We supply robot cells to line builders, who set them inside their own safety booths. We need a laser welding workstation: a six-axis arm with a welding head, a fixture table, and a separate cabinet for the laser.

1. Volume: 120 stations a year. Works cost: at most €65,000, with laser source and chiller but without the robot controller, which has its own cabinet.
2. The arm carries 20 kg, head included. Its wrist reaches at least 1.5 m from the base axis, and the upright nozzle reaches the table's far corners.
3. The arm serves a full circle about its base at 170°/s or more. A runaway swing about the base at full speed must end on a mechanical stop.
4. We must own the arm's drawings, for spares.
5. Table: at least 1.3 x 0.9 m, flat within 0.2 mm, carrying 20 kN, open above for a crane. Our clamps need 28 mm holes at 100 mm pitch, on top and sides.
6. Table and arm stand on at most 1.9 x 2.2 m of floor that is up to 5 mm uneven. The whole station weighs at most 1.8 t.
7. The cabinet is moved by hand and measures at most 0.75 x 1.35 x 1.3 m high. It holds two 19-inch units: a 3 kW source (440 x 760 x 176 mm, 52 kg) and a chiller (440 x 800 x 440 mm, 62 kg; air in at the sides, out at the back).
8. Fibre: 50 µm core, 60 mrad half angle, QBH plug. Spot at most 0.25 mm, weave at least 4 mm wide, nozzle at least 15 mm off the seam, argon shielding.
9. The protective glass is changed in five minutes with the nozzle in place.
10. Supply: 380 V three-phase, 18 kW in all.
11. Any stop button stops arm and laser. The laser has no power while the booth is open or a seam is taught.
12. The maker is a general machinery builder with machining, sheet-metal, welding and paint shops, and regular suppliers of castings, forgings, mouldings, gears, electronics and drives.

**Design reasoning**

**What the far corner asks of the arm**

A gantry would put posts and a beam round the table, in the crane's way, and couldn't serve a full circle. An arm behind the table leaves it open. A finished robot would leave its drawings with its maker, so we design the arm round bought motors and reducers.

I choose a table of 1,500 x 1,000 mm with the arm's axis 1,030 mm behind its middle. The far corner then lies √(750² + 1,530²) = 1,704 mm from that axis. The nozzle hangs 172 mm outside the wrist, so the wrist must reach 1,532 mm, and the brief's minimum of 1.5 m would fall short. Links of 770 and 805 mm on a shoulder 150 mm out give 1,725 mm.

**One plate under table and arm**

If table and arm stood on the floor separately, any settling would move the seam. Both are bolted to one S235 plate, 1,700 x 2,000 x 20 mm. It weighs 1.7 x 2.0 x 0.02 x 7,850 = 534 kg. At 40 mm the estimated 1.5 t station would reach 2.0 t, over the limit. Thirteen levelling feet support it, five of them under the pedestal.

**A table that stays flat**

The S355 top is 18 mm thick on 13 mm sides and four ribs. With 20 kN at mid-length, each side carries 10 kN over 1,400 mm, a moment of 3.5 kN m. Through its two holes there, the side alone sees about 70 MPa, or 140 with the whole load over one side, against a yield point of 355. A rib with all 20 kN at its middle takes 20 x 0.974 / 4 = 4.9 kN m; with 200 mm of the top it sees about 110 MPa, against 235. Welding warps such a box, so it is stress relieved first. Then 2 mm is faced off and the holes are bored from the same zero.

**Torque at six joints**

Stretched out, with estimated link masses and 20 kg at the flange, the shoulder (J2) holds (35 x 0.39 + 40 x 0.80 + 12 x 1.28 + 8 x 1.58 + 20 x 1.68) x 9.81 = 1,050 N m. Centred on the nozzle's axis, the load can lie 0.13 m farther out, which makes 1,050 + 196 x 0.13 = 1,075. Through 141:1 a 9.5 N m motor would give only 1,070 at 80%, so J2 has 160:1, for 9.5 x 160 x 0.8 = 1,216 N m; peak is 3,060. The elbow (J3) needs about 310 N m, or 335 with the load out there. At 137.5:1 it would have 350; 157:1 gives it the 400 that its reducer is rated at. J1 uses the same motor as J2 through 130:1, for 980 N m. The motor could turn it at 5,000 x 6 / 130 = 231°/s; I rate it at 190.

J4, J5 and J6 have 70, 52 and 52 N m. A load on the nozzle's axis lies 0.17 m off J6 and √(0.17² + 0.15²) = 0.23 m from the J5 axis. That asks 196 x 0.17 = 33 N m of J6, and 196 x 0.23 = 45 of J5, with about 2 more for the wrist's own 3.4 kg at 0.05 m. Reducers of 80:1 at J5 and 50:1 at J6 would give only 45 and 29, so both have 100:1. The high ratios cost speed: J2 and J3 turn at 180°/s, J5 at 285 and J6 at 305.

J1 to J3 use cycloidal reducers with angular-contact bearings, which also carry the links. The smaller wrist joints use strain wave units. Three wrist motors at the elbow would need long nested shafts. I put two in the forearm, with toothed belts under side covers; peak belt pull is 2.2 N m / 19.1 mm = 115 N.

The shoulder's twelve M12 screws clamp the aluminium lower arm at 50 kN each. Under bare heads that is 50,000 / 111 mm² = 450 MPa. A steel ring spreads it to about 110 MPa.

**Stopping a swing beyond half a turn**

A fixed stop would cost about 14° at each end. Instead the turret's dog pushes a slide 39 mm along the base before it meets a buffer, so J1 keeps ±180°. At full speed the stretched arm, its load out on the nozzle's axis, brings ½ x 172 kg m² x 3.32² = 0.95 kJ, plus an estimated 0.26 kJ in rotor and gears. Rubber of this size can't take that, so a steel tube behind each buffer folds and is then renewed.

**Getting fibre and leads to the head**

The 42 mm conduit with fibre, water and gas can't pass J3 and J4, whose tubes have bores of 26 and 16 mm, and the 50 mm tube of J1 is needed for the motor leads. It runs outside, clamped once on the turret and twice on the elbow. The leads of J3 to J6 run inside, through J1, J3 and J4, and round J2 in a covered duct. They lie in a slack loop in the base and a five-turn coil in the forearm, which take the twist of J1 and J4.

**Spot, weave and stand-off**

A 60 mm collimator makes a beam of 2 x 60 x 0.06 = 7.2 mm, which suits 14 mm scanner mirrors. A 225 mm focus lens gives a spot of 0.05 x 225 / 60 = 0.19 mm, 18 mm beyond the nozzle. Tilting a mirror ±0.32° turns the beam ±0.64°, for a 5 mm weave. Fibre socket, collimator, mirror block and focus block are water cooled in turn. The protective glass sits in a drawer held by two screws.

**Castings, plate and sheet at 120 a year**

Die-casting tools can't be spread over 120 sets. Milling the lower arm from solid would start from a block of about 125 kg. So the large arm pieces are sand cast round cores, with draft, and machined only at their seats. Base and turret are ductile iron, for the stop's blow; the links are A356 aluminium. Gear cases, side covers and head blocks are milled or turned from 6061. Spur gears are 42CrMo4, hobbed, hardened and ground. Table, pedestal and cabinet are cut plate, tube and sheet, which need no tools. These choices follow the cost limit. The maker's shops and suppliers cover them; stress relief, optics, laser and chiller need suppliers of their own.

**Two rack units in a narrow cabinet**

Side by side, two 482 mm fronts need 964 mm. Stacked, with the heavier chiller below, they fit a 570 mm body. A baffle and the lower shelf part the chiller's exhaust from its side intakes. The cabinet weighs an estimated 285 kg; counted on three castors, as is usual, that is 95 kg each, against 120 allowed.

**One circuit for stopping, one for the laser**

All stop buttons lie in series on a two-channel relay that cuts the arm's drives and the laser. A second relay, for the laser alone, also needs key switch, booth door and the robot's mode switch, which is open in teach. It drops two contactors in the source's mains.

**Assembly and service**

Table and pedestal are welded, faced and bolted to the plate. The arm grows from the base: J1 reducer, turret, J2, lower arm, then elbow and forearm from the bench. The harness goes in before the covers. The wrist's leads part at two plugs under the elbow cover, so the forearm comes off with its own leads, once their contacts are pushed out of the plugs. The head is built clean and screwed to the finished arm; conduit clamps and cabinet follow.

**Check against the brief**

The larger stop tubes required below before release, with slide, dog and base to suit, aren't in the model yet.

- Cost: not costed; the parts list must be priced against the €65,000 before release. Sand castings, cut sheet and bought drives serve it.
- Payload: met at J2, J3, J4 and J6 by static sums on estimated masses, with 20 kg centred on the nozzle's axis at the mirrors: J2 carries 1,075 of its 1,216 N m, J3 335 of 400, J4 47 of 70 and J6 33 of 52. J5's 47 of 52 is too close for estimates: the load's centre and the torque of acceleration must be worked out before release. The load is still to be tested.
- Reach: met, 1,725 mm against 1,500, with 0.19 m to spare at the far corners. Straight before the base, the nearest strip needs the head turned sideways: the elbow would have to fold 165° and has 163°.
- Full circle and speed: met by the joint, ±180° at 190°/s against 170. Whether the conduit's slack follows all the way, and how long the inner leads bear the twist, is to be tested.
- Runaway stop: missed while the drive pushes, and at the motor's own limit even without it; at 190°/s with the drive cut, to be tested. The tube should take about 1.0 kJ, and 1.3 with the slide's friction, against 1.21. A drive still pushing at its 2,900 N m peak would add about 0.4 kJ, and a swing at the motor's own limit of 231°/s would bring 1.8. Either is too much, and a runaway can bring both, so besides cutting the drive's power in time, the tubes must be enlarged before release to take at least 1.8 + 0.4 = 2.2 kJ within the present 20 mm of folding, plus a reserve for the estimated masses; every 10 mm more lets the drive add another 0.2. Slide, dog and base have to be worked out again to suit. J2 and J3 stops hold only a slow overrun; at speed they rely on the controller's limits, which must be safety-rated.
- Drawings: met; only motors, reducers and standard parts are bought.
- Table: size, hole pattern, load and crane access met. Flatness: to be measured. One rib would sag about 0.4 mm under all 20 kN, so the table's sag must be worked out, and the ribs deepened if it passes 0.2 mm.
- Floor: met, 1.7 x 2.0 m of 1.9 x 2.2; the conduit's slack lies about 0.2 m behind the plate. Extended 5 mm, a foot keeps 14 mm of thread.
- Mass: met by estimate, about 1.5 of 1.8 t.
- Cabinet: met, 0.66 x 1.20 x 1.17 m with castors turned out, within 0.75 x 1.35 x 1.3.
- Optics: met by calculation: 0.19 mm spot (limit 0.25), 5 mm weave (4), 18 mm stand-off (15). Argon enters below the protective glass; how well it shields the seam is to be tested. The conduit's front loop bends to about 150 mm radius, against 200 in the cabinet, so the fibre must be rated for it; its maker has still to be asked, and the loop widened if it isn't.
- Glass change: to be tested.
- Supply: to be measured. The ratings, 12 kW for the cabinet and 6 kW for the arm, leave nothing for the robot controller's losses, so the controller is set to cap the arm at 4 kW while the laser fires; slow welding moves need far less. That leaves 18 - 12 - 4 = 2 kW for the losses. With the beam off, the source draws little of its 9 kW and the arm may use its full 6.
- Stops and laser lock-out: met in the circuit; to be proved with the booth.

design.py (build123d, millimetres) builds the pieces and their assembly, and ends with product, the parts list, where each made piece names the folder of its shop programs. Its other words: bodies: what moves as one, the first standing still; joins: how the copies of a body hold; joints: a tree, each at 0 in the pose drawn; stops: copies that meet at the end of a range; couples: gears, screws, belts and cables; followers: pushed along until they touch; cables: drawn only; order: each copy with the way it comes from, and how far; show: about six seconds of the product at work; pushed: stays until it is moved on; carries: the load of its use; yearly: how many are made in a year; spec: the ratings, loads, sizes and flows of such a product; drives: what moves each axis; tools: tool points with their payload; tolerances: datums, sizes and fits that matter, by piece. Part 1 of 6:

FILE: design.py
"""Robotic fibre laser welding workstation: six-axis arm, wobble head, fixture table and laser cabinet."""

import math
from bisect import bisect
from functools import cache
from itertools import accumulate
from typing import NamedTuple

from build123d import *


CUT = Mode.SUBTRACT
PITCH = {3: 0.5, 4: 0.7, 5: 0.8, 6: 1, 8: 1.25, 10: 1.5, 12: 1.75, 16: 2, 20: 2.5}
CLEARANCE = {3: 3.4, 4: 4.5, 5: 5.5, 6: 6.6, 8: 9, 10: 11, 12: 13.5, 16: 18}
CAP_HEAD = {3: (5.5, 2.5), 4: (7, 3), 5: (8.5, 4), 6: (10, 5), 8: (13, 6), 10: (16, 8), 12: (18, 10), 16: (24, 14)}  # ISO 4762: head, key
COUNTERBORE = {3: 6.5, 4: 8, 5: 10, 6: 11, 8: 15, 10: 18, 12: 20, 16: 32}
LEAD_IN, BARB = 0.5, 0.6
PLATE_BREAK, SHEET_BREAK = 0.5, 0.3  # on the cut edges that a hand meets
FIT, WIDE_FIT = 0.03, 0.08  # come off spigots up to 100 across, and off wider ones
DOWEL_PRESS = 0.02  # reamed under size
BEARING_FIT, ALLOY_FIT, SLIDING_FIT = 0.008, 0.015, 0.015  # k5 on a shaft and M5 in steel; N6 in aluminium; g6 under a ring that floats
WAYS = {"+X": (1, 0, 0), "-X": (-1, 0, 0), "+Y": (0, 1, 0), "-Y": (0, -1, 0), "+Z": (0, 0, 1), "-Z": (0, 0, -1)}
ACROSS = {"+X": "+Y", "-X": "-Y", "+Y": "-X", "-Y": "+X", "+Z": "+X", "-Z": "+X"}
CENTRE = ((0, 0),)


def facing(way, x=0, y=0, z=0):
    """A face that looks the given way; on upright faces the second coordinate runs along z."""
    return Plane((x, y, z), WAYS[ACROSS[way]], WAYS[way])


def radial(axis, radius, angle, z=0):
    """A face on a rim about the plane's normal, looking outward."""
    return Plane(axis.location * Rot(0, 0, angle) * facing("+X", radius, 0, z).location)


def polar(radius, angle):
    return radius * math.cos(math.radians(angle)), radius * math.sin(math.radians(angle))


def circle_of(count, pcd, first=0, without=()):
    return tuple(polar(pcd / 2, first + 360 * k / count) for k in range(count) if k not in without)


def grid(xs, ys):
    return tuple((x, y) for x in xs for y in ys)


def corners(a, b):
    return grid((-a / 2, a / 2), (-b / 2, b / 2))


def spaced(count, pitch, middle=0):
    return [middle + (k - (count - 1) / 2) * pitch for k in range(count)]


class Screws(NamedTuple):
    """A pattern of screws. face: the tapped face, looking toward the heads, which bear at grip above it."""
    d: int
    length: float
    grip: float
    face: Plane
    points: tuple = CENTRE

    def on(self, plane):
        return self._replace(face=Plane(plane.location * self.face.location))

    @property
    def thread(self):
        return self.length - self.grip + 2 * PITCH[self.d]

    @property
    def drilled(self):
        return self.thread + 2 * PITCH[self.d]


class Pins(NamedTuple):
    """Blind reamed holes under a face."""
    d: float
    depth: float
    face: Plane
    points: tuple = CENTRE

    @property
    def drill(self):
        return round(self.d - 0.2, 1)

    @property
    def drilled(self):
        return self.depth + 0.6


class Bore(NamedTuple):
    """A stepped bore under a face: (diameter, depth) from the mouth inward; thread: (d, pitch, depth) in its first step."""
    face: Plane
    steps: tuple
    thread: tuple = ()


class Servo(NamedTuple):
    """An AC servo with its flange on z = 0 and its shaft along +z; stator, brake and encoder are lengths."""
    frame: float
    flange: float
    pilot: float
    pcd: float
    bolt: int
    shaft: float
    shoulder: float
    reach: float
    key: float
    stator: float
    brake: float
    encoder: float
    magnets: tuple

    @property
    def key_top(self):
        return self.shaft / 2 + KEY_PROUD[self.key]


class Reducer(NamedTuple):
    """A reducer whose flange seats on z = 0; case and carrier are (from, to) along z."""
    flange_d: float
    flange_t: float
    body_d: float
    case: tuple
    carrier_d: float
    carrier: tuple
    input_d: float
    input_in: tuple
    hollow: float
    bearings: tuple
    seals: tuple
    case_screws: Screws
    out_screws: Screws
    tube_seal: float = 0


class Stage(NamedTuple):
    """A spur pair ahead of a hollow reducer. face: where the gear sits on the reducer's input; bearing: bore, outside, width."""
    module: float
    gear: int
    pinion: int
    width: float
    hub_d: float
    set_screw: tuple
    bearing: tuple
    face: Plane
    screws: Screws
    tube_bore: float
    tube_seat: float
    tube_length: float
    tube_press: float

    @property
    def centres(self):
        return self.module * (self.gear + self.pinion) / 2

    @property
    def gear_bore(self):
        return self.bearing[1] - BEARING_FIT

    @property
    def tube_d(self):
        return self.bearing[0] - 0.5


ROBOT_Y, ROBOT_Z = 1030, 600
J2_OUT, J2_UP, LOWER_ARM, FOREARM, FLANGE = 150, 465, 770, 805, 100
J2_POSE, J3_POSE, J5_POSE = 20, 101, 59
J4_SEAT_Z, FORE_ROOT = 180, 206
WRIST_Z = FOREARM - FORE_ROOT
HEAD_OUT, HEAD_DOWN = 172, 46
BASE = Pos(0, ROBOT_Y, ROBOT_Z)
LOWER = BASE * Pos(0, -J2_OUT, J2_UP) * Rot(J2_POSE, 0, 0)
ELBOW = LOWER * Pos(0, 0, LOWER_ARM) * Rot(J3_POSE, 0, 0)
FORE = ELBOW * Pos(0, 0, FORE_ROOT)
WRIST = FORE * Pos(0, 0, WRIST_Z) * Rot(J5_POSE, 0, 0)
HEAD = WRIST * Pos(0, HEAD_OUT, FLANGE + HEAD_DOWN) * Rot(180, 0, 0)
FLIP = Rot(180, 0, 0)

# Shared plate, table and pedestal
PLATE_X, PLATE_Y, PLATE_T, PLATE_TOP, PLATE_MID = 1700, 2000, 20, 140, 360
PLATE = Pos(0, PLATE_MID, PLATE_TOP - PLATE_T)
PEDESTAL_Y = ROBOT_Y - PLATE_MID
PEDESTAL_ROWS = spaced(2, 360, PEDESTAL_Y)  # four more feet and four floor anchors take the arm's reactions at the pedestal
FEET, FOOT_D, FOOT_THREAD = (*grid(spaced(3, 700), spaced(3, 900)), *grid(spaced(2, 500), PEDESTAL_ROWS)), 96, 20
ANCHORS, ANCHOR_D = (*corners(1560, 1860), *grid(spaced(2, 660), PEDESTAL_ROWS)), 20  # for the site's M16 bonded anchors, drawn to 10 kN
TABLE_X, TABLE_Y, TABLE_H, TABLE_TOP, TOP_T, APRON_T = 1500, 1000, 200, 700, 18, 13
FACING = 2  # milled off table and pedestal once they are welded and stress relieved
TABLE_HOLE, TABLE_PITCH, TABLE_CHAMFER = 28, 100, 1  # system 28 fixture holes
GRID_DEEP = 0.3
APRON_H = TABLE_H - TOP_T
RIB_T, RIB_H, RIBS, RIB_RELIEF = 10, 110, spaced(4, 300), (60, 54)  # their ends are cut back for the clamping bolts
LEG, LEG_WALL, LEG_R, LEGS = 70, 5, 12, corners(1400, 900)
LEG_SEAT, LEG_SEAT_T = 110, 20  # corner plates under the lowest row of holes
LEG_SEATS = corners(TABLE_X - 2 * APRON_T - LEG_SEAT, TABLE_Y - 2 * APRON_T - LEG_SEAT)
PLUG_T = 20
LEG_H = TABLE_TOP - TABLE_H - PLATE_TOP - PLUG_T
LEG_SCREWS = Screws(16, 40, PLATE_T, facing("-Z", 0, -PLATE_MID, PLATE_T), LEGS)
COLUMN, COLUMN_T, SOLE, SOLE_T, CAP_X, CAP_Y, CAP_T = 380, 10, 570, 28, 440, 520, 23
COLUMN_H = ROBOT_Z - CAP_T - SOLE_T - PLATE_TOP
PEDESTAL_HOLE = 240
SOLE_SCREWS = Screws(16, 50, SOLE_T, Plane.XY, corners(490, 490))
SOLE_SEAT = facing("+Z", 0, PEDESTAL_Y, PLATE_T)

# Motors, reducers and spur stages
SERVO_130 = Servo(130, 12, 110, 145, 8, 22, 20, 55, 6, 128, 46, 46, (66, 70))
SERVO_86 = Servo(86, 8, 80, 100, 6, 16, 8, 35, 5, 98, 34, 28, (44, 58))
SERVO_60 = Servo(60, 6, 50, 70, 5, 14, 8, 30, 5, 74, 28, 22, (31, 44))
SERVO_60_SHORT = SERVO_60._replace(stator=50, brake=26, magnets=(31, 24))
PILOT_H, BACKLASH = 3, 0.08
KEY_PROUD, KEY_PLAY = {5: 2, 6: 2.5}, 0.3  # DIN 6885
RING_W, SEAL_W, PLUG_TAIL = 9, 3, 78
J1 = Reducer(272, 22, 226, (-18, 49), 206, (-23, 57), 98, (-15, 57), 56, (-7, 32), (45, -17),
             Screws(10, 40, 22, Plane.XY, circle_of(16, 249, 11.25)), Screws(12, 100, 80, facing("-Z", z=57), circle_of(12, 182, -55, (0,))), -21)
J2 = Reducer(226, 22, 186, (-28, 44), 162, (-28, 52), 40, (-28, 40), 0, (-22, 27), (40,),
             Screws(10, 40, 22, Plane.XY, circle_of(16, 206, 11.25)), Screws(12, 45, 26, facing("+Z", z=52), circle_of(12, 106, 15)))
J3 = Reducer(188, 16, 156, (-18, 38), 136, (-18, 44), 64, (-18, 36), 31, (-13, 21), (34,),
             Screws(8, 30, 16, Plane.XY, circle_of(12, 172, 0, (0,))), Screws(10, 35, 16, facing("+Z", z=44), circle_of(10, 106)), 39)
J4 = Reducer(142, 12, 120, (-14, 20), 108, (-14, 26), 50, (-14, 20), 21, (1,), (16,),
             Screws(5, 20, 12, Plane.XY, circle_of(12, 132, 15)), Screws(6, 50, 40, facing("-Z", z=26), circle_of(8, 92, 22.5)), 22)
J5 = Reducer(90, 6, 72, (-24, 6), 58, (-29, 3), 24, (-20, -8), 0, (-17,), (-23, -1),
             Screws(3, 12, 6, Plane.XY, circle_of(12, 81, 15)), Screws(4, 40, 32, facing("+Z", z=-29), circle_of(8, 46, 22.5)))
J6 = Reducer(96, 8, 72, (-18, 8), 62, (-18, 11), 24, (-18, 0), 0, (-8,), (4,),
             Screws(3, 12, 4.5, Plane.XY, circle_of(8, 84, 22.5)), Screws(4, 16, 8, facing("+Z", z=11), circle_of(8, 51, 22.5)))
J6_CENTRE_BORE = 16  # through the flexspline's boss: an anvil backs the input while its bearing is pressed on, and the tool flange then shuts it
J1_STAGE = Stage(2, 75, 30, 18, 42, (6, 10), (55, 72, 9), facing("+Z", z=68), Screws(5, 20, 12, Plane.XY, circle_of(6, 86)), 50, 12, 130, 0.08)
J3_STAGE = Stage(1.5, 66, 24, 13, 28, (5, 6), (30, 42, 7), facing("-Z", z=-22), Screws(4, 16, 8, Plane.XY, circle_of(4, 54, 45)), 26, 14, 110, 0.07)
J4_STAGE = Stage(1, 62, 42, 10, 26, (5, 6), (20, 32, 7), facing("-Z", z=-24), Screws(3, 12, 6, Plane.XY, circle_of(4, 42, 45)), 16, 12, 80, 0.05)
GEAR_GAP = 3  # between a gear and the floor of its room
RATIOS = {"J1": 52, "J2": 160, "J3": 57, "J4": 50, "J5": 100, "J6": 100}
J5_INPUT_BEARING, J5_INPUT_BEARINGS = (15, 28, 7), (-27.5, -7.5)  # two 6902 in the unit take the belt's pull

# Harness: it is gripped on both sides of each joint, and twists between the grips
BUNDLE, WRIST_BUNDLE, J1_BUNDLES = 16, 12, (12, -12)  # the leads as they pack; two bundles pass J1
TIE_STUD, TIE_W, TIE_T, TIE_UP = (5, 8), 9, 2.5, 20
TUBE_BUSH = (10, 3, 1.5)  # lines the free mouth of each guide tube: length in it, flange, wall
J1_LOOP_R, J1_LOOP_Z = 100, (20, 40)  # both bundles lie in a slack loop round the inside of the base
J4_COIL_D, J4_COIL_PITCH, J4_COIL_TURNS, J4_COIL_Z = 56, 28, 5, 61  # the wrist's leads are formed to a coil in the forearm's neck, which winds and unwinds with J4
ZERO_HOLE = (4, 5)  # reamed on both sides of each joint; a pin gauge across them sets its zero

# Base
BASE_H, BASE_D, BASE_FLARE_D, BASE_BOLTS, LUG_H = 143, 273, 316, 280, 22
BOX_W, BOX_FRONT, BOX_BACK, BOX_H = 220, 148, 250, 188
BOX_MID = 95
BOX_OUTLINE = [(side * (BOX_W / 2 - lean), z - BOX_MID) for side in (1, -1) for z, lean in ((0, -2), (BOX_H, 2))[::side]]
J1_SEAT = facing("+Z", z=BASE_H)
BASE_BORE = Bore(J1_SEAT, ((J1.body_d, 20),))
BASE_THROAT, BASE_MOUTH = 214, 254
BASE_WINDOW = (168, 130)
BASE_SCREWS = Screws(16, 45, LUG_H, Plane.XY, corners(BASE_BOLTS, BASE_BOLTS))
BASE_DOWELS, BASE_DOWEL_D, BASE_DOWEL_DEEP, BASE_DOWEL_SLOT = ((-142, 0), (142, 0)), 10, 14, 13
BOX_FACE = facing("+Y", 0, BOX_BACK, BOX_MID)
SOCKET_PLATE = (208, 176, 3)
SOCKET_SCREWS = Screws(5, 10, SOCKET_PLATE[2], Plane.XY, grid((-94, 94), spaced(3, 76)))
SIGNAL_SOCKET, SOCKET_D = (58, -42), 32
POWER_SOCKET, POWER_CUTOUT, POWER_DEEP = (-26, -42), (86, 35), 18  # heavy-duty connector, size 16 B
POWER_SCREWS = Screws(4, 8, 4, facing("+Z", *POWER_SOCKET, SOCKET_PLATE[2]), corners(103, 32))
BASE_FLOOR = 12
BASE_TIES = Screws(*TIE_STUD, 0, facing("-Z", 0, 145), grid(J1_BUNDLES, (0,)))
DATUM_PAD, DATUM_Y = (44, 20), -164
DATUM_TAPS = Screws(6, 8, 0, facing("-Y", 0, DATUM_Y, DATUM_PAD[1] / 2), grid(spaced(2, 26), (0,)))  # J1's zero gauge is screwed on here
J1_DRAIN_Z = -10.5
J1_DRAIN, J1_DRAIN_WAY = Screws(6, 6, 0, radial(J1_SEAT, 137, -90, J1_DRAIN_Z)), 25
# J1's stop: the turret's dog drags a slide along the rear box on to a buffer, so that both ends lie past half a turn
STOP_FACE = facing("+Z", 0, 178, BOX_H)
SLIDE_L, SLIDE_TRAVEL, SLIDE_PLAY, TONGUE = 44, 39, 0.3, (28, 10, 58)  # tongue: root, tip, reach
# A slow overrun ends on the buffer; at full speed the tube behind it folds at about 48 kN over 20 mm, and is then renewed
CRUSH_D, CRUSH_WALL, CRUSH_L = 16, 2, 32
J1_BUFFER, J1_BUFFER_FACE = (23, 23, 6), 2
TRACK, TRACK_R, TRACK_NOTCH, TRACK_NOTCH_R = (SLIDE_L + 2 * (SLIDE_TRAVEL + J1_BUFFER_FACE + CRUSH_L), 24, 24), 3.5, (170, 44, 12), 6
TRACK_COVER, TRACK_COVER_Y = (210, 46, 6), 9
TRACK_SCREWS = Screws(6, 16, TRACK_COVER[2], Plane.XY, grid(spaced(4, 58), (20,)))
BOARD, BOARD_MID, BOARD_OFF = (140, 56, 1.6), 30, 9
BOARD_HOLE, BOARD_HOLES = 3.2, (*corners(130, 46), (0, -7))
BOARD_SEAT = Plane(BOX_FACE.location * Pos(0, BOARD_MID, -BOARD_OFF) * Rot(0, 180, 0))
BOARD_SCREWS = Screws(3, 8, BOARD[2], Plane.XY, BOARD_HOLES)
CELL_AT, CELL_PEG, CELL_PEG_D = (29, 12), (-23.2, 6), 2.6  # the holder of the AA cell
BOARD_PLUGS, BOARD_INLET = grid(spaced(6, 18), (-18,)), (-44, 3)

# Turret
SKIRT_D, SKIRT_Z, SKIRT_TOP, PAD_Z, J1_MOTOR_ANGLE = 285, 195, 246, 265, 55
SHOULDER_X, SHOULDER_R, HOOD_R, HOOD_X = -58, 130, 104, 65
J2_AT, HUMP_AT, HUMP_R = (-J2_OUT, J2_UP), (-50, 300), 88
J1_MOTOR = Plane(Rot(0, 0, J1_MOTOR_ANGLE) * Pos(J1_STAGE.centres, 0, PAD_Z) * FLIP)
MOTOR_RELIEF = SERVO_130.frame + 6
J2_MOTOR = facing("-X", 0, *J2_AT)
J2_SEAT = facing("-X", SHOULDER_X, *J2_AT)
PAD_OUTLINE = ((0, 178), (48, 175), (152, 102), (78, -4), (0, -8), (-38, 60), (-38, 128))
PAD_FOOT = ((0, 148), (66, 140), (122, 92), (78, 4), (0, -6), (-36, 60), (-36, 126))
TURRET_GEAR_BORE = Bore(facing("-Z", z=SKIRT_Z), ((J1.carrier_d, 5), (160, 37), (J1_STAGE.bearing[0], 49), (J1_STAGE.tube_bore, 68)))
TURRET_PINION_BORE = Bore(Plane(J1_MOTOR.location * FLIP), ((SERVO_130.pilot, 5), (70, 58)))
TURRET_J2_BORE = Bore(J2_SEAT, ((J2.body_d, 31),))
TURRET_MOTOR_BORE = Bore(facing("+X", 0, *J2_AT), ((SERVO_130.pilot, 28),))
CHAMBER = ((-60, -3), (-34, -2), (-18, 27), (5, 23), (52, -16), (52, -106), (10, -106), (-34, -48), (-60, -47))
CHAMBER_Z = (260, 314)
VAULT, VAULT_X = ((-66, 304), (8, 304), (-6, 385), (-24, 416), (-66, 366)), (-18, 32)
CHIN_ROOM = ((-50, 276), (-50, 366), (-68, 366), (-116, 341), (-174, 341), (-109, 276))  # cores out the wedge under the J2 bore
GLAND_FACE = facing("+X", HOOD_X, -88, 290)
GLAND_BORE = Bore(GLAND_FACE, ((35, 23),))  # passes a motor's plug beside the other leads
GLAND_SCREWS = Screws(4, 10, 4, Plane.XY, corners(38, 38))
J1_PORT, J1_WAY = Screws(6, 6, 0, facing("+Z", -29, 58, PAD_Z)), 34  # grease in; it leaves by the drain in the base
J2_PORTS, J2_WAY = Screws(6, 6, 0, facing("+X", 0, *J2_AT), (polar(80, 90), polar(80, 200))), 28  # grease in and out
DOG, DOG_R, DOG_SUNK = (48, 42, 23), 6, 5
DOG_SEAT = facing("-Z", 0, -137, SKIRT_Z + DOG_SUNK)
# The dog's foot is a piece of a ring, let flush into the skirt; its ends bear on the iron
DOG_FOOT_L, DOG_FOOT_T, DOG_FOOT_RADII = 100, 15, (108, 137)
DOG_PLAY, DOG_END_PLAY = 0.8, 0.05
DOG_FOOT = Plane.XY.offset(DOG_SUNK - DOG_FOOT_T)
DOG_SCREWS = Screws(10, 25, 10, DOG_FOOT, grid(spaced(2, 72), (-18,)))
# J2's rear stop: the lug on the lower arm's root meets a buffer on a steel block that is let into the turret
J2_STOP, REAR_BUFFER = (88, 36, 50), (42, 44, 44)
J2_STOP_SEAT = facing("-X", SHOULDER_X + DOG_SUNK, -10, 344)
J2_STOP_SCREWS = Screws(12, 55, 37, Plane.XY, ((28, 3), (-14, 3)))
REAR_BUFFER_FACE = facing("+Z", -81, -16, J2_STOP_SEAT.origin.Z + J2_STOP[1] / 2)
# A stay on that block holds the conduit's riser
STAY_FACE, STAY_T = facing("+Y", -80, J2_STOP_SEAT.origin.Y + J2_STOP[0] / 2, J2_STOP_SEAT.origin.Z), 8
STAY_OUTLINE = ((22, -16), (22, 16), (-14, 216), (-83, 204), (-78, 176), (-22, 16), (-22, -16))
STAY_SCREWS = Screws(8, 20, STAY_T, Plane.XY, grid(spaced(2, 20), (0,)))
STAY_CLAMP = Plane(Pos(-44, 196, STAY_T) * Rot(0, 0, 10))
SPARE_STOPS = tuple(Screws(8, 8, 0, radial(J2_SEAT, SHOULDER_R - 2, angle, -12)) for angle in spaced(4, 12, 54))  # for stops that narrow J2's range
TURRET_ZEROS = (Pins(*ZERO_HOLE, facing("-Y", 0, -SKIRT_D / 2, SKIRT_Z + 20)), *(Pins(*ZERO_HOLE, radial(J2_SEAT, SHOULDER_R - 1.5, -30, z)) for z in (-8, -20)))

# Cable duct round the lower arm's root
DUCT_AT, DUCT_LEG, DUCT_R, DUCT_HEAD_R, DUCT_RIM = (-25, 288), (110, 72), 64, 72, 12
DUCT_IN, DUCT_OUT, DUCT_COVER_H, DUCT_EYE, DUCT_MOUTH = -209, -232, 30, 60, (42, 42)
COVER_WALL, DUCT_FLOOR = 4.5, 6
DUCT_GROMMET = (23, DUCT_EYE, DUCT_FLOOR, 3)  # the harness turns freely in it
DUCT_SCREWS = Screws(12, 40, 22, facing("-X", SHOULDER_X, *DUCT_AT), corners(70, 30))  # with two dowels they carry J2's forward stop
DUCT_DOWELS = Pins(BASE_DOWEL_D - DOWEL_PRESS, 16, DUCT_SCREWS.face, grid(spaced(2, 70), (0,)))
DUCT_DOWEL_SEATS = Pins(BASE_DOWEL_D + FIT, 15, facing("+X", SHOULDER_X, *DUCT_AT), DUCT_DOWELS.points)
DUCT_RIB, DUCT_RIB_END = (24, 10), -190  # inside the leg, from behind the buffer to the foot
DUCT_PAD, DUCT_PAD_Y = 56, -J2_OUT - DUCT_HEAD_R - 4
DUCT_PAD_TAPS = Screws(5, 6, 0, facing("-Y", (DUCT_IN + DUCT_OUT) / 2, DUCT_PAD_Y, J2_UP), grid((0,), spaced(4, 13)))  # for a conduit clip
DUCT_FACE = facing("-X", DUCT_OUT, *J2_AT)
DUCT_END = (J2_AT[0] - DUCT_AT[0], DUCT_AT[1] - J2_AT[1])
DUCT_LEAN = math.degrees(math.atan2(DUCT_END[1], DUCT_END[0]))
DUCT_COVER_SCREWS = Screws(4, 25, 18, Plane.XY, (*(polar(DUCT_HEAD_R - 7, DUCT_LEAN + a) for a in (80, 180, 280)),
                                                *((DUCT_END[0] + u, DUCT_END[1] + v) for u, v in (polar(DUCT_R - 7, DUCT_LEAN + a) for a in (-100, 0, 100)))))
J2_BUFFER, J2_BUFFER_SEAT, BUFFER_STUD = (32, 30, 15), (44, 64), (8, 8)
J2_BUFFER_FACE = facing("-Y", -150, -82, 290)
BUFFER_TAP, REAR_BUFFER_TAP = (Screws(*BUFFER_STUD, 0, face) for face in (J2_BUFFER_FACE, REAR_BUFFER_FACE))

# Lower arm; rows: along the arm, x from and to, y from and to, fullness, parting
ARM_ROWS = [(-30, -196, -112, -92, 60, 3.5, 0), (40, -202, -104, -116, 66, 3.5, 0), (120, -207, -102, -114, 46, 3.5, 0), (210, -212, -114, -110, 28, (3, 3.5), 0),
            (300, -217, -122, -104, 28, (3, 3.5), 0), (440, -231, -128, -88, 48, (3, 3.5), 0), (540, -242, -128, -74, 80, 3.5, 0), (630, -246, -122, -72, 102, 3.5, 0),
            (700, -246, -100, -82, 106, 3.5, 0), (760, -243, -96, -88, 98, 3.2, 0), (815, -226, -110, -66, 68, 3, 0)]
ARM_ROOM = [(20, -188, -136, -60, 40, 3, 0), (120, -196, -132, -98, 34, 3.2, 0), (210, -202, -128, -99, 18, 3.2, 0), (300, -207, -132, -94, 18, 3.2, 0),
            (440, -221, -138, -78, 37, 3.2, 0), (540, -232, -138, -64, 69, 3.2, 0), (630, -236, -138, -62, 90, 3.2, 0), (690, -232, -141, -64, 88, 3, 0), (760, -224, -146, -56, 60, 3, 0)]
ALONG_Z = Plane((0, 0, 0), (0, 0, 1), (0, 1, 0))
ROOT_D, ROOT_IN, ROOT_OUT, CROWN_D, CROWN_IN, CROWN_OUT, HAND_HOLE = 250, -60, -205, 210, -80, -248, 128
ELBOW_X, SPOT_FACE = -78, 5
J2_HUB, J3_HUB = facing("-X", SHOULDER_X), facing("-X", ELBOW_X, 0, LOWER_ARM)
ROOT_BORE = Bore(facing("+X", ROOT_IN), ((231, 45), (J2.carrier_d, 50)))
ROOT_HAND_BORE = Bore(facing("-X", ROOT_OUT), ((HAND_HOLE, 14),))
CLAMP_RING = (82, 126, 6)  # spreads the J2 screws' 50 kN each over the casting
CLAMP_RING_SEAT, CLAMP_RING_ROOM = J2.out_screws.on(J2_HUB).face.offset(J2.out_screws.grip - CLAMP_RING[2]), CLAMP_RING[1] + 1
ROOT_LUG = Screws(10, 16, 0, facing("+X", ROOT_IN, 0, 142))  # meets J2's rear buffer, and takes the striker of the stops that narrow the range
ARM_ZEROS = (Pins(*ZERO_HOLE, radial(J2_HUB, ROOT_D / 2, -30, 12)), Pins(*ZERO_HOLE, radial(J3_HUB, CROWN_D / 2, 0, 12)))
CROWN_BORE = Bore(facing("+X", CROWN_IN, 0, LOWER_ARM), ((192, 38), (J3.carrier_d, 42), (60, 63)))
CROWN_FACE = facing("-X", CROWN_OUT, 0, LOWER_ARM)
CROWN_HAND_BORE = Bore(CROWN_FACE, ((HAND_HOLE, 20),))
HATCH_FACE, HATCH, HATCH_WINDOW, HATCH_WALL = facing("-X", -203, -25, 160), (50, 110, 2), (30, 76), 11
HATCH_SCREWS = Screws(4, 8, HATCH[2], Plane.XY, corners(26, 86))
ARM_PADS = tuple(Screws(6, 8, 0, facing("-X", x, -14, z), grid(spaced(2, 24), (0,))) for x, z in ((-222, 250), (-250, 590)))  # for hose clips
ARM_CAP_D = 156
ARM_CAP_SCREWS = Screws(4, 10, 3, Plane.XY, circle_of(6, 142))

# Elbow
DRUM_D, DRUM_WALL, DRUM_IN, DRUM_OUT, DRUM_COVER_H, DRUM_RIB = 250, 7, -22, 118, 40, 18
J3_SEAT = facing("-X", ELBOW_X)
J3_MOTOR = facing("-X", DRUM_IN, -J3_STAGE.centres)
J3_GEAR_BORE = Bore(J3_SEAT, ((J3.body_d, 19), (108, 38), (J3_STAGE.bearing[0], 52), (J3_STAGE.tube_bore, 57)))
J3_PINION_BORE = Bore(Plane(J3_MOTOR.location * FLIP), ((SERVO_86.pilot, 4), (44, 39)))
J3_PORTS, J3_WAY = Screws(6, 6, 0, facing("+X", DRUM_IN), grid((20,), (-38, 38))), 19  # grease in and out
DRUM_PCD = 228
J3_BOX_SCREWS = Screws(8, 65, 46, facing("-X", DRUM_IN), circle_of(8, DRUM_PCD, 0, (0, 2)))
DRUM_FACE = facing("+X", DRUM_OUT)
DRUM_COVER_SCREWS = Screws(5, 20, 12, Plane.XY, circle_of(8, DRUM_PCD, 0, (2, 4)))
J3_STOP, J3_STOP_SUNK, J3_BUFFER = (52, 18, 25), 5, (18, 18, 4)  # a steel block, let into the housing, with a pad on each end
J3_STOP_FOOT, J3_STOP_HEAD, J3_STOP_LEAN = J3_STOP_SUNK + 1, 75, 27  # the head's ends lean: the lug meets a pad flat, before the forearm meets the lower arm
J3_STOP_SEAT = Plane(Rot(-6.5, 0, 0) * facing("-X", ELBOW_X + J3_STOP_SUNK, 0, 115.5).location)
J3_STOP_SLOT = (J3_STOP[0] + 0.1, 70)
J3_STOP_SCREWS = Screws(8, 30, 16, Plane.XY, ((-16, 0), (16, 0)))
J3_ZERO = Pins(*ZERO_HOLE, radial(J3_SEAT, DRUM_D / 2, 0, -12))
COVER_PORT = Bore(facing("+Z", z=DRUM_COVER_H), ((60, COVER_WALL + 1),))
# The leads of J5 and J6 part on a plate just under the elbow's cover: one connector for both motors and brakes, a smaller one for both encoders
PILLAR_H, PILLAR_STUD = 100, (5, 8)
CONNECTOR_FACE, CONNECTOR_PLATE = facing("+X", DRUM_IN + PILLAR_H, 61, -32), (62, 54, 3)
PILLAR_TAPS = Screws(*PILLAR_STUD, 0, CONNECTOR_FACE.offset(-PILLAR_H), ((0, -19), (0, 19)))
PILLAR_TOP = Screws(*PILLAR_STUD, 0, Plane.XY.offset(PILLAR_H))
CONNECTOR_SCREWS = Screws(5, 10, CONNECTOR_PLATE[2], Plane.XY, PILLAR_TAPS.points)
WRIST_POWER, WRIST_SIGNAL, CONNECTOR_X = (12, 28), (11, 20), spaced(2, 38)
CONNECTOR_DEEP, CONNECTOR_H, PLUG_H = 14, 10, 30
NOSE_BACK, NOSE_Z, NOSE_R, LOBE_R, NOSE_CHAMFER = 99, 127, 78, 56, 2
LOBE_TURN = 15
LOBE = Plane(Rot(0, 0, LOBE_TURN))
J4_SEAT = facing("+Z", z=J4_SEAT_Z)
J4_MOTOR = facing("+Z", J4_STAGE.centres, 0, NOSE_Z)
J4_GEAR_BORE = Bore(J4_SEAT, ((J4.body_d, 15), (108, 22), (70, 37), (J4_STAGE.bearing[0], 49), (J4_STAGE.tube_bore, 54)))
J4_PINION_BORE = Bore(Plane(J4_MOTOR.location * FLIP), ((SERVO_60.pilot, 33),))
J4_BOX_SCREWS = Screws(6, 50, 40, facing("+Z", z=NOSE_Z), (*(polar(68, a) for a in (90, 150, 210, 270)), (84, 35), (84, -35)))
J4_PORTS = tuple((Screws(6, 6, 0, facing(way, x, 0, 150)), depth) for way, x, depth in (("+X", J4_STAGE.centres + LOBE_R, 32), ("-X", -NOSE_R, 44)))  # grease in and out
J4_ZERO = Pins(*ZERO_HOLE, radial(Plane.XY, NOSE_R, 90 - LOBE_TURN, 162))
RING_DOWEL, J3_BOX_DOWELS, J4_BOX_DOWELS = (8.5, 11, 10), J3_BOX_SCREWS.points[::3], (polar(68, 120), polar(68, 240))
POST_FACE = facing("+Y", 10, 128, 58)
POST_D, POST_H, POST_FOOT_D, POST_FOOT_T = 24, 196, 54, 8
POST_SCREWS = Screws(5, 16, POST_FOOT_T, Plane.XY, circle_of(4, 40, 45))
ELBOW_BOSSES = Screws(6, 8, 0, POST_FACE, ((0, -112), (-60, -112)))  # for a wire feeder
CRADLE = Plane(POST_FACE.location * Pos(0, 0, POST_H))
CRADLE_L, CRADLE_W, CRADLE_H, CRADLE_T = 180, 62, 72, 4
CRADLE_SCREWS = Screws(6, 16, CRADLE_T, Plane.XY, ((0, -6), (0, 6)))
CONDUIT_D, CLAMP_D, CLAMP_W, CLAMP_UP, CLAMPS = 42, 60, 18, 28, (-78, 78)
CLAMP_SQUEEZE = 1  # saddle and cap close this much under the conduit
CLAMP_SCREWS = Screws(4, 50, 43, Plane.XY, grid(spaced(2, 50), (0,)))

# Forearm
NECK_ROWS = [(-4, -60, 60, -60, 60, 2, 0), (16, -58, 58, -58, 58, 2, 0), (70, -51, 51, -51, 51, 2, 0), (150, -50, 50, -49, 49, 2, 0), (210, -55, 55, -48, 48, 2.5, 0), (262, -58, 58, -46, 46, 3, 0)]
NECK_ROOM = [(-8, -35, 35, -35, 35, 2, 0), (22, -36, 36, -36, 36, 2, 0), (70, -44, 44, -44, 44, 2, 0), (150, -43, 43, -42, 42, 2, 0), (215, -42, 42, -39, 39, 2.3, 0), (275, -31, 31, -35, 35, 2.5, 0)]
CHEEK_X, FORK_X, CHEEK_R, SIDE_START, SIDE_HALF, CROTCH = 66, 50, 57, 218, 51, 485
BAY_Z, BAY_L, BAY_W, LEDGE_X, LEDGE_W = 378, 184, 64, 49, 85
SCOOP, SCOOP_Z, SCOOP_Y = (70, 190), 372, 48
FORE_BORE = Bore(facing("-Z", z=NECK_ROWS[0][0]), ((J4.carrier_d, 4),))
J4_HUB = facing("+Z", z=J4_SEAT_Z - FORE_ROOT)
J5_X = 57
J5_SEAT, J5_HUB = facing("+X", J5_X, 0, WRIST_Z), facing("+X", J5_X)
J5_CHEEK_BORE = Bore(facing("+X", CHEEK_X, 0, WRIST_Z), ((92, CHEEK_X - J5_X), (J5.body_d, 17)))
CHEEK_BEARING = (55, J5.body_d, 9)  # 6811-2RS; it floats in a seat that is bored in line with the J5 reducer's
J6_CHEEK_BORE = Bore(facing("-X", -CHEEK_X, 0, WRIST_Z), ((CHEEK_BEARING[1], 17),))
SIDES = (J5_CHEEK_BORE.face, J6_CHEEK_BORE.face)
SIDE_COVER_H, SIDE_COVER_DEEP, SIDE_COVER_RIM, SIDE_COVER_BEVEL, SCALLOP = 18, 14.5, 12.5, 7, 10
SIDE_TAPER = (CHEEK_R - SIDE_HALF) / (WRIST_Z - SIDE_START)
SIDE_COVER_SCREWS = Screws(4, 12, 6, Plane.XY, (*((s * (CHEEK_R - 5 + v * SIDE_TAPER), v) for s in (-1, 1) for v in spaced(5, 80, -176)), polar(CHEEK_R - 5, 55), polar(CHEEK_R - 5, 125)))
SIDE_COVER_PLUGS = Screws(4, 4, 0, Plane.XY.offset(SIDE_COVER_H), tuple(polar(38, a) for a in spaced(4, 22, 90)))  # close the threads for a hose clip
FORE_ROOM = (70, 82)
FORE_TIE, FORE_TIE_WALL = Screws(*TIE_STUD, 0, facing("-Y", 0, -52, 256)), 11
FORE_ZEROS = (Pins(*ZERO_HOLE, facing("+Y", 0, 59.5, 6)), Pins(*ZERO_HOLE, facing("+Y", -(CHEEK_X + FORK_X) / 2, CHEEK_R, WRIST_Z)))
BELT_PITCH, BELT_W, BELT_X, BELT_BACK, BELT_LAND, PULLEY_W = 5, 9, 72.5, 1.17, 0.57, 12  # HTD 5M
MOTOR_TEETH, J5_TEETH, J6_TEETH, J5_BELT, J6_BELT = 24, 30, 28, 95, 127
J5_CENTRES, J6_CENTRES = 169.93, 252.48
J5_MOTOR, J6_MOTOR = facing("+X", LEDGE_X, 0, WRIST_Z - J5_CENTRES), facing("-X", -LEDGE_X, 0, WRIST_Z - J6_CENTRES)
MOTOR_PLATE, BELT_TRAVEL = (84, 66, 5), 3
MOTOR_PLATE_SCREWS = Screws(4, 12, MOTOR_PLATE[2], Plane.XY, corners(74, 28))

# Wrist
WRIST_HALF, WRIST_D, WAIST_D, J6_Z = 48.5, 100, 84, 76
J6_SEAT = facing("+Z", z=J6_Z)
CROSS_BEARING, INPUT_BEARING = (10, 22, 6), (10, 30, 9)  # 6900 and 6200
SHAFT_D, SHAFT_FLAT, COLLAR_D = 10, 4.5, 13
MITRE_MODULE, MITRE_TEETH, MITRE_FACE, MITRE_BACK, MITRE_SET = 1.25, 20, 5.5, 26, 20.5
MITRE_SHIM = (10.1, 16, 1)  # DIN 988; picked from 0.2 to 1.8 to set the backlash
CARTRIDGE_SEAT, CARTRIDGE_D, CARTRIDGE_NOSE, CARTRIDGE_END = 41, 59, 30, 62
CROSS_SEAL_W, CROSS_COLLAR = 4, 57
CROSS = facing("-X")
WRIST_J5_BORE = Bore(facing("+X", WRIST_HALF), ((76, 16.5), (J5.carrier_d, 20.5)))
WRIST_CROSS_BORE = Bore(facing("-X", -WRIST_HALF), ((CARTRIDGE_D + 1, WRIST_HALF - CARTRIDGE_SEAT), (CARTRIDGE_NOSE, 63.5)))
WRIST_J6_BORE = Bore(J6_SEAT, ((J6.body_d, 20), (INPUT_BEARING[1] - ALLOY_FIT, J6_Z - MITRE_BACK), (28, 72)))
CARTRIDGE_SCREWS = Screws(3, 25, 17, facing("+Z", z=CARTRIDGE_SEAT), circle_of(6, 41))  # inside the cheek bearing, which comes out with the cartridge
JACKING = Screws(5, 10, 0, facing("+Z", z=CARTRIDGE_END), circle_of(2, 41, 90))  # for a puller
WRIST_PORTS, WRIST_WAY = tuple(Screws(6, 6, 0, radial(Plane.XY, WAIST_D / 2, angle)) for angle in (90, -90)), 29  # grease in and out
WRIST_ZEROS = (Pins(*ZERO_HOLE, facing("+Y", -36, WRIST_D / 2)), Pins(*ZERO_HOLE, facing("+Y", 0, (J6.flange_d - 1) / 2, 67)))
FLANGE_ZERO = Pins(*ZERO_HOLE, facing("+Y", 0, J6.flange_d / 2, 89.5))
TOOL_FACE, TOOL_PILOT, TOOL_BOSS, TOOL_PCD, TOOL_PIN = facing("+Z", z=FLANGE), 40, 80, 63, 6  # ISO 9409-1-63-4-M6
TOOL_SCREWS = Screws(6, 16, 7, TOOL_FACE, circle_of(4, TOOL_PCD, 45))

# Head: origin on the nozzle's axis at the height of the mirrors
ADAPTER_T, SPIGOT_H, UPRIGHT_Y, UPRIGHT_T = 14, 4, 73, 12
UPRIGHT = ((48, HEAD_DOWN), (78, -40), (78, -54), (16, -58), (14, -90), (30, -180))
UPRIGHT_SCREWS = Screws(6, 25, UPRIGHT_T, facing("-Y", 0, UPRIGHT_Y + UPRIGHT_T, HEAD_DOWN - ADAPTER_T / 2), grid(spaced(3, 30), (0,)))
BLOCK, BLOCK_R, BEAM_STEP, BEAM_D = 60, 3, 62, 20
HALF = BLOCK / 2
INSULATOR_D, INSULATOR_T, HEAD_WASHER = 7, 1.5, (5.3, 15, 2)
MOUNT_SCREWS = Screws(5, 70, UPRIGHT_Y + UPRIGHT_T + INSULATOR_T + HEAD_WASHER[2] - HALF, facing("+Y", 0, HALF), corners(44, 22))
# Two dowels set each joint of the head's mount; the spacer's are blind, so that it still insulates
PIN_L, PIN_TIGHT, PIN_FREE = 16, TOOL_PIN - DOWEL_PRESS, TOOL_PIN + FIT
MOUNT_PINS = Pins(PIN_TIGHT, PIN_L / 2, MOUNT_SCREWS.face, grid(spaced(2, 44), (0,)))
UPRIGHT_PINS = grid(spaced(2, 30), (0,))
GALVO_D, GALVO_SCREW, CAN_D, CAN_H, CAN_THREAD, CAN_STUB = 22, 6, 52, 82, 32, 6
GALVO_FLAT = 10  # the set screw clocks each scanner by it
CAN_GROMMET = (4, 6, 1.5, 1.5)  # bore, hole, wall, flange
GALVO_FACES = (facing("-X", BEAM_STEP - HALF, -BEAM_STEP), facing("+Z", BEAM_STEP, 0, HALF))
GALVO_BORES = tuple(Bore(f, ((CAN_THREAD - 1, 9), (GALVO_D, 42)), (CAN_THREAD, 1, 7)) for f in GALVO_FACES)
GALVO_SET = (facing("-Z", BEAM_STEP - 16.5, -BEAM_STEP, -HALF), facing("+X", BEAM_STEP + HALF, 0, 16.5))
HOLDER_D, HOLDER_T, LID, LID_T = 28, 8, 54, 3
HOLDER_BORE = Bore(facing("-X", -HALF), ((HOLDER_D, 46), (BEAM_D, HALF + BEAM_STEP)))
LID_BORE = Bore(facing("-Y", BEAM_STEP, -BEAM_STEP - HALF), ((BEAM_D - 1, HALF + BEAM_STEP),))
INLET_BORE = Bore(facing("+Z", BEAM_STEP, -BEAM_STEP, HALF), ((BEAM_D - 2, HALF),))
PORT_THREAD, PORT_STUB = 30, 7
CAMERA_BORE = Bore(facing("+Z", z=HALF), ((PORT_THREAD - 1, 10), (BEAM_D + 1, BLOCK + 1)), (PORT_THREAD, 1, 8))
HOLDER_SCREWS = Screws(3, 10, 4.5, Plane.XY, corners(24, 42))
LID_SCREWS = Screws(3, 8, LID_T, Plane.XY, corners(44, 28))
LIDS = (LID_BORE.face, facing("-Z", BEAM_STEP, -BEAM_STEP - 2, -HALF))
HOLDER_PIN = Pins(PIN_TIGHT, PIN_L / 2, HOLDER_BORE.face, ((21, 0),))
WATER_AT, PASSAGE = (84, -31), 4.2
LENS_D, LENS_EDGE, LENS_SEAT, APERTURE = 30, 4, 14, 16
LENS_THREAD = (LENS_D + 1, 1, 11.5)
COLLIMATOR_F, FOCUS_F, SILICA = 60, 225, 1.45  # focal lengths for a 7 mm beam on the scanners' 14 mm mirrors, and the index of the glass
SEAM_W = 5  # the widest wobble; it passes the nozzle's mouth
WOBBLE = round(math.degrees(SEAM_W / 4 / FOCUS_F), 2)
SCAN = 1.5  # the scanners' own range; the weld controller holds the beam off while either reports over 0.4 degrees, up to which it clears stops and nozzle
COLLIMATOR, COLLIMATOR_H, SOCKET_H, SOCKET_PILOT = 50, 97, 56, 24
SOCKET_FLANGE, SOCKET_COLLAR, BAND_W = 5, (46, 11), 9  # the band draws the socket's slit collar on to the conduit, so that no pull or twist reaches the fibre's plug
COLLIMATOR_SCREWS = Screws(4, 70, 63, Plane.XY, corners(38, 38))
FIBRE_SOCKET_SCREWS = Screws(4, 50, 41, Plane.XY, corners(31, 12))  # their heads lie under the conduit's end
NOTCH, NOTCH_R, NOTCHES = (22, 14, 11), 3.5, grid((-COLLIMATOR / 2, COLLIMATOR / 2), (16, 70))
BACK_FOCUS = 55.4  # from the collimating lens's flat face to the fibre's end, which is flush with the socket's pilot
COLLIMATOR_SEAT = COLLIMATOR_H - PORT_STUB - BACK_FOCUS
COLLIMATOR_THREAD = (*LENS_THREAD[:2], LENS_THREAD[2] + COLLIMATOR_SEAT - LENS_SEAT)
COLLIMATOR_BORES = (Bore(facing("-Z"), ((LENS_D, COLLIMATOR_SEAT), (26, COLLIMATOR_SEAT + 2)), COLLIMATOR_THREAD), Bore(facing("+Z", z=COLLIMATOR_H), ((SOCKET_PILOT, PORT_STUB + 1), (APERTURE, 64))))
PLUG_BOX_FACE = facing("-X", -COLLIMATOR / 2, 0, 72)
PLUG_BOX_SCREWS = Screws(3, 20, 15, Plane.XY, ((0, -16), (0, 10)))
FOCUS_W, FOCUS_H, WINDOW_W, WINDOW_H, STOP_D = 56, 26, 68, 32, 18
# Water crosses the fibre socket, the collimator and the focus block beside their stops
SOCKET_WATER, COLLIMATOR_WATER, FOCUS_WATER = (tuple(Screws(5, 4, 0, facing(way, side * width / 2, y, z)) for way, side in (("+X", 1), ("-X", -1)))
                                               for width, y, z in ((COLLIMATOR, 14, 40), (COLLIMATOR, 12.4, 42), (FOCUS_W, -15.5, -21)))
FOCUS_BORE = Bore(Plane.XY, ((LENS_D, LENS_SEAT), (26, 18), (STOP_D, FOCUS_H + 1)), LENS_THREAD)
FOCUS_SCREWS = Screws(4, 60, 53, facing("-Z"), corners(46, 46))
DRAWER_W, DRAWER_T, DRAWER_FRONT, DRAWER_BACK, DRAWER_GRIP, DRAWER_PLATE = 36, 10, -WINDOW_W / 2, 19, 8, 62
DRAWER_SCREWS = Screws(3, 12, DRAWER_GRIP - 1, facing("-Y", 0, DRAWER_FRONT, -DRAWER_T / 2), grid(spaced(2, 54), (0,)))
# An O-ring in each face of the drawer shuts the lens's room above and the argon's below from the slot
DRAWER_SEAL, DRAWER_FACES = (28, 1.5), (Plane.XY, facing("-Z", z=-DRAWER_T))
FOCUS_MOUTH, WINDOW_MOUTH = (Bore(face, ((STOP_D, 3),)) for face in (facing("-Z", z=-FOCUS_H), facing("+Z", z=-DRAWER_T)))
WINDOW_D, WINDOW_T, WINDOW_SEAT, WINDOW_RING_T = 24, 3, 6.5, 3
DRAWER_BORE = Bore(facing("+Z", z=-0.1), ((WINDOW_D, WINDOW_SEAT), (STOP_D, DRAWER_T + 1)), (WINDOW_D + 1, 1, 5))
GLASS_SEAT = DRAWER_BORE.face.offset(-WINDOW_SEAT)
WINDOW_SEAL, SEAL_GROOVE, SEAL_GROOVE_W = (20, 1.5), 1.2, 2  # under the glass, which a ring screws down on to the groove's inner wall
NOZZLE_THREAD, NOZZLE_L, TIP_THREAD, TIP_L, NOZZLE_STUB = 24, 82, 20, 77, 8
NOZZLE_BORE = Bore(facing("-Z", z=-WINDOW_H), ((NOZZLE_THREAD - 1, 11), (STOP_D, 23)), (NOZZLE_THREAD, 1, 9))
GAS_PORT = facing("+X", WINDOW_W / 2, 0, -15.5)
CAMERA_TUBE_H, CAMERA_D, CAMERA_L, CAMERA_SEAT, CAMERA_SET = 153, 22, 100, 50, 60
NOZZLE_Z = -HALF - FOCUS_H - WINDOW_H
TIP_Z = NOZZLE_Z - NOZZLE_L - TIP_L
FOCUS_Z = LENS_EDGE - LENS_SEAT - HALF - FOCUS_F

# Castors
CASTOR_D = 80  # wheel diameter
CASTOR_W = 30  # tread width
CASTOR_H = 108  # total height, floor to plate top
CASTOR_PL = 100  # plate length
CASTOR_PW = 85  # plate width
CASTOR_PT = 3  # plate thickness
CASTOR_HX = 80  # bolt holes apart, along the plate's length
CASTOR_HY = 60  # bolt holes apart, along its width
CASTOR_HOLE = 9  # bolt hole
CASTOR_OFF = 36  # axle behind the swivel axis
CASTOR_HUB = 40  # hub length, between the fork's legs
CASTOR_AXLE = 10  # axle bolt
CASTOR_T = 2.5  # fork sheet thickness
CASTOR_RACE = 64  # diameter of the swivel bearing
CASTOR_RH = 10  # height of the swivel bearing

# Cabinet: origin under the middle of its floor
CABINET = Pos(-1485, 100, CASTOR_H)
CAB_W, CAB_L, CAB_H, BEVEL_L, BEVEL_H, SKIN, FLOOR_T = 570, 1124, 1062, 170, 70, 2, 10
INNER, FRONT = CAB_W / 2 - SKIN, -CAB_L / 2
BEVEL = math.degrees(math.atan2(BEVEL_H, BEVEL_L))
DESK = Plane(Pos(0, FRONT + BEVEL_L / 2, CAB_H - BEVEL_H / 2) * Rot(BEVEL, 0, 0))
BUTTONS, BUTTON_HOLE = spaced(6, 50, 50), 22.3  # IEC 60947-5-1, 22 mm
THIN, PANEL_H, PANEL_DEEP, PANEL_R = 1.5, 932, 15, 110
VENT_FIELDS, VENT_Z, VENT_SLOT = (-305, -7), 232, (48, 7)
VENTS = grid([y for mid in VENT_FIELDS for y in spaced(5, 55, mid)], spaced(28, 12.3, VENT_Z))
STUDS = grid((-470, 200, 500), (40, 860))
BUSH_H = PANEL_DEEP - THIN
PANEL_SCREW = Screws(5, 10, SKIN, facing("+Z", z=BUSH_H))

CASTORS, CASTOR_HOLES, CASTOR_TURN = grid((-232, 232), (-490, 510)), corners(CASTOR_HX, CASTOR_HY), (90, -90, 90, 90)
CASTOR_SCREWS = Screws(8, 12, CASTOR_PT, facing("-Z"), CASTOR_HOLES)
RACK_HOLES, RACK_CLEAR, RACK_Y, POST_T, POST_TOP = 465, 450, -500, 6, 979  # IEC 60297, 19 inch
SHELVES, SHELF_Y, SHELF_LIP = (470, 720), (-492, 552), 25
CABLE_SLOT, CABLE_SLOT_Y, TRIM_T = (440, 26), 440, 1.5
BAFFLE_Y, BAFFLE_GAP = 270, 2  # with the lower shelf it parts the chiller's exhaust from its intake
CHILLER, SOURCE = (440, 800, 440), (440, 760, 176)
CHILLER_HOLES, SOURCE_HOLES, REAR_HOLES = (60, 390), (507, 609), (60, 507, 950)
RACK_X = (-RACK_HOLES / 2, RACK_HOLES / 2)
CHILLER_SCREWS = Screws(6, 10, 3, facing("-Y", 0, RACK_Y), grid(RACK_X, CHILLER_HOLES))
SOURCE_SCREWS = CHILLER_SCREWS._replace(points=grid(RACK_X, SOURCE_HOLES))
REAR = facing("+Y", 0, -FRONT - THIN)
REAR_SCREWS = Screws(6, 8, THIN, Plane.XY, grid(RACK_X, REAR_HOLES))
# The fibre's spare length hangs in a flat coil under the upper shelf, and leaves level by the conduit's gland, which passes its plug
FIBRE_D, FIBRE_OUT, FIBRE_COIL_R, FIBRE_COIL_Y, FIBRE_Z = 8, 180, 240, 30, SHELVES[1] - BUSH_H - TIE_UP
FIBRE_EXIT = (100, 500)
REAR_PORTS = {"conduit": ((-FIBRE_EXIT[0], FIBRE_Z), 50), "mains": ((160, 800), 32), "robot": ((60, 800), 32), "booth": ((60, 880), 25), "gas": ((-160, 800), 16)}
FILTERS, FILTER_CUTOUT, FILTER_FRAME, FILTER_MAT, FILTER_DEEP = grid((-50,), (800, 985)), (92, 92), (108, 108, 6), (87, 87, 10), 16  # the electrics' air in and out
SHROUD_L, SHROUD_BORE, SHROUD_GAP = 56, 30, 1  # covers the mains inlet's terminals
REAR_H, REAR_SLOT = CAB_H - SKIN - 1, (54, 12)
REAR_VENTS = grid(spaced(7, 62), spaced(22, 16, 284))  # the chiller's exhaust
DOOR_W, DOOR_Z, DOOR_DEEP, PIVOT = 558, (FLOOR_T + 1, POST_TOP - 1), 20, (-270.5, -553)
LOCK_AT, LOCK_CUTOUT = (245, 492), (18, 64)
KEEPER_T, LATCH_PLAY = 4, 0.6
RAIL_Y, RAIL_L = -380, 466  # EN 60715, 35 x 7.5
RAIL_SCREWS = Screws(5, 10, SKIN + 1, facing("+Z", 0, RAIL_Y, -SKIN), grid(spaced(2, RAIL_L - 16), (0,)))
TAG_T, TAG_TAIL, LOCK_WASHER = 1, 16, (5.3, 10, 1.2)
EARTH_SCREW = Screws(5, 10, TAG_T + LOCK_WASHER[2], Plane.XY)
# Earth points tapped straight into base, pedestal and plate, on faces that are kept bare of paint
BASE_EARTHS, EARTH_SPOT = (facing("+Y", 50, BOX_FRONT + 11, 124), facing("+Z", -84, 226, BOX_H)), 40
CAP_EARTH, SOLE_EARTH = facing("+Z", -170, 226), facing("+Z", -170, 250, SOLE_T)
PLATE_EARTHS = (facing("+Z", -80, PEDESTAL_Y + SOLE / 2 + 22, PLATE_T), facing("+Z", LEGS[1][0], LEGS[1][1] - PLATE_MID + 130, PLATE_T))
VALVE_AT, VALVE_FOOT = (160, 250), 2
VALVE_SCREWS = Screws(5, 10, SKIN + VALVE_FOOT, facing("+Z", *VALVE_AT, -SKIN), ((-22, 0), (22, 0)))
DEVICES = {"Breaker": (-179, 72, 72), "Branch breaker": (-132, 18, 72), "Contactor": (-98, 45, 86), "Safety relay": (-14, 23, 112), "Stop relay": (11, 23, 112),
           "Power supply": (44, 39, 117), "Weld controller": (128, 126, 60), "Earth terminal": (204, 22, 48)}  # x, width, height


# Features that many pieces share

def disc(plane, d, z0, z1, mode=Mode.ADD, at=CENTRE):
    with BuildSketch(plane.offset(z0)) as outline:
        with Locations(*at):
            Circle(d / 2)
    extrude(outline.sketch, z1 - z0, dir=plane.z_dir, mode=mode)


def slab(plane, size, z0, z1, radius=0, mode=Mode.ADD, at=CENTRE):
    extrude(oblong(plane.offset(z0), size, radius, at), z1 - z0, dir=plane.z_dir, mode=mode)


def prism(plane, points, z0, z1, radius=0, mode=Mode.ADD):
    extrude(polygon(plane.offset(z0), points, radius), z1 - z0, dir=plane.z_dir, mode=mode)


def oblong(plane, size, radius=0, at=CENTRE):
    with BuildSketch(plane) as outline:
        with Locations(*at):
            RectangleRounded(size[0], size[1], radius) if radius else Rectangle(size[0], size[1])
    return outline.sketch


def polygon(plane, points, radius=0):
    """A point's third number rounds that corner; radius rounds them all."""
    turning = sum(a[0] * b[1] - a[1] * b[0] for a, b in zip(points, (*points[1:], points[0])))
    with BuildSketch(plane) as outline:
        Polygon(*[p[:2] for p in (points if turning > 0 else points[::-1])], align=None)
        if radius:
            fillet(outline.vertices(), radius)
        for x, y, r in (p for p in points if len(p) == 3):
            fillet(outline.vertices().sort_by_distance((x, y, 0))[0], r)
    return outline.sketch


def pear(plane, a, ra, b, rb):
    """Two circles and their common tangents."""
    lean = math.degrees(math.atan2(b[1] - a[1], b[0] - a[0]))
    spread = math.degrees(math.acos((ra - rb) / math.dist(a, b)))
    on_a = [Vector(a) + Vector(polar(ra, lean + t)) for t in (spread, 180, -spread)]
    on_b = [Vector(b) + Vector(polar(rb, lean + t)) for t in (-spread, 0, spread)]
    with BuildSketch(plane) as outline:
        with BuildLine():
            ThreePointArc(*on_a)
            Line(on_a[2], on_b[0])
            ThreePointArc(*on_b)
            Line(on_b[2], on_a[0])
        make_face()
    return outline.sketch


def arch(plane, d, foot):
    """Half a circle about the origin, on straight sides that run to y = foot."""
    r = d / 2
    with BuildSketch(plane) as outline:
        with BuildLine():
            ThreePointArc((-r, 0), (0, -math.copysign(r, foot)), (r, 0))
            Polyline((r, 0), (r, foot), (-r, foot), (-r, 0))
        make_face()
    return outline.sketch


def turned(profile, plane=Plane.XY, mode=Mode.ADD):
    """Revolves a profile of (diameter, z) or (diameter, z, corner radius) about the plane's normal."""
    half = polygon(Plane(plane.origin, plane.x_dir, -plane.y_dir), [(p[0] / 2, *p[1:]) for p in profile])
    revolve(half, Axis(plane.origin, plane.z_dir), mode=mode)


def bored(*bores):
    for bore in bores:
        mouth, top = bore.steps[0][0], LEAD_IN
        profile = [(0, 0), (mouth + 2 * LEAD_IN, 0)]
        if bore.thread:
            mouth, top = bore.thread[0], bore.thread[2]
            profile = [(0, 0), (mouth, 0), (mouth, -top)]
        for d, depth in bore.steps:
            profile += [(d, -top), (d, -depth)]
            top = depth
        turned([*profile, (0, -top)], bore.face, CUT)


def tapped(*patterns):
    """Blind tapped holes, with the tap drill's point."""
    for s in patterns:
        core = s.d - PITCH[s.d]
        with BuildPart(mode=Mode.PRIVATE) as hole:
            turned([(0, 0), (s.d, 0), (s.d, -s.thread), (core, -s.thread), (core, -s.drilled), (0, -s.drilled - 0.3 * core)])
        add([s.face.location * Pos(*p) * hole.part for p in s.points], mode=CUT)


def reamed(*patterns):
    for s in patterns:
        with BuildPart(mode=Mode.PRIVATE) as hole:
            turned([(0, 0), (s.d, 0), (s.d, -s.depth), (s.drill, -s.depth), (s.drill, -s.drilled), (0, -s.drilled - 0.3 * s.drill)])
        add([s.face.location * Pos(*p) * hole.part for p in s.points], mode=CUT)


def zero_holes(*patterns):
    for s in patterns:
        disc(s.face, s.d, -s.depth, 0, CUT, s.points)


def water_way(inlet, outlet):
    tapped(inlet, outlet)
    disc(inlet.face, PASSAGE, -(inlet.face.origin - outlet.face.origin).length, 0, CUT)


def tapped_through(s, depth):
    disc(s.face, s.d, -depth, 0, CUT, s.points)


def grease_ways(s, depth):
    tapped(s)
    disc(s.face, s.d - PITCH[s.d], -depth, 0, CUT, s.points)


def cleared(s, sunk=0):
    """Clearance holes, with counterbores that reach sunk above the heads' seats."""
    disc(s.face, CLEARANCE[s.d], 0, s.grip, CUT, s.points)
    if sunk:
        disc(s.face, COUNTERBORE[s.d], s.grip, s.grip + sunk, CUT, s.points)


def flanged(a, b, height, t):
    """A flange bent up, at an inside radius of t, from the sheet's edge a to b; the sheet lies to its left."""
    along = (Vector(b) - Vector(a)).normalized()
    plane = Plane(Vector(a), along.cross(Vector(0, 0, 1)), -along)
    with BuildSketch(plane) as bend:
        with BuildLine():
            RadiusArc((0, 0), (2 * t, 2 * t), -2 * t)
            Polyline((2 * t, 2 * t), (2 * t, height), (t, height), (t, 2 * t))
            RadiusArc((t, 2 * t), (0, t), t)
            Line((0, t), (0, 0))
        make_face()
    extrude(bend.sketch, math.dist(a, b), dir=along)


def keyway(servo, z0, z1):
    top = servo.key_top + KEY_PLAY
    slab(Plane.XY, (top, servo.key), z0, z1, mode=CUT, at=((top / 2, 0),))


def motor_screws(servo, length):
    return Screws(servo.bolt, length, servo.flange, facing("-Z"), circle_of(4, servo.pcd, 45))


BIG_MOTOR_SCREWS, J3_MOTOR_SCREWS = motor_screws(SERVO_130, 25), motor_screws(SERVO_86, 16)
J4_MOTOR_SCREWS, WRIST_MOTOR_SCREWS = motor_screws(SERVO_60, 16), motor_screws(SERVO_60, 12)
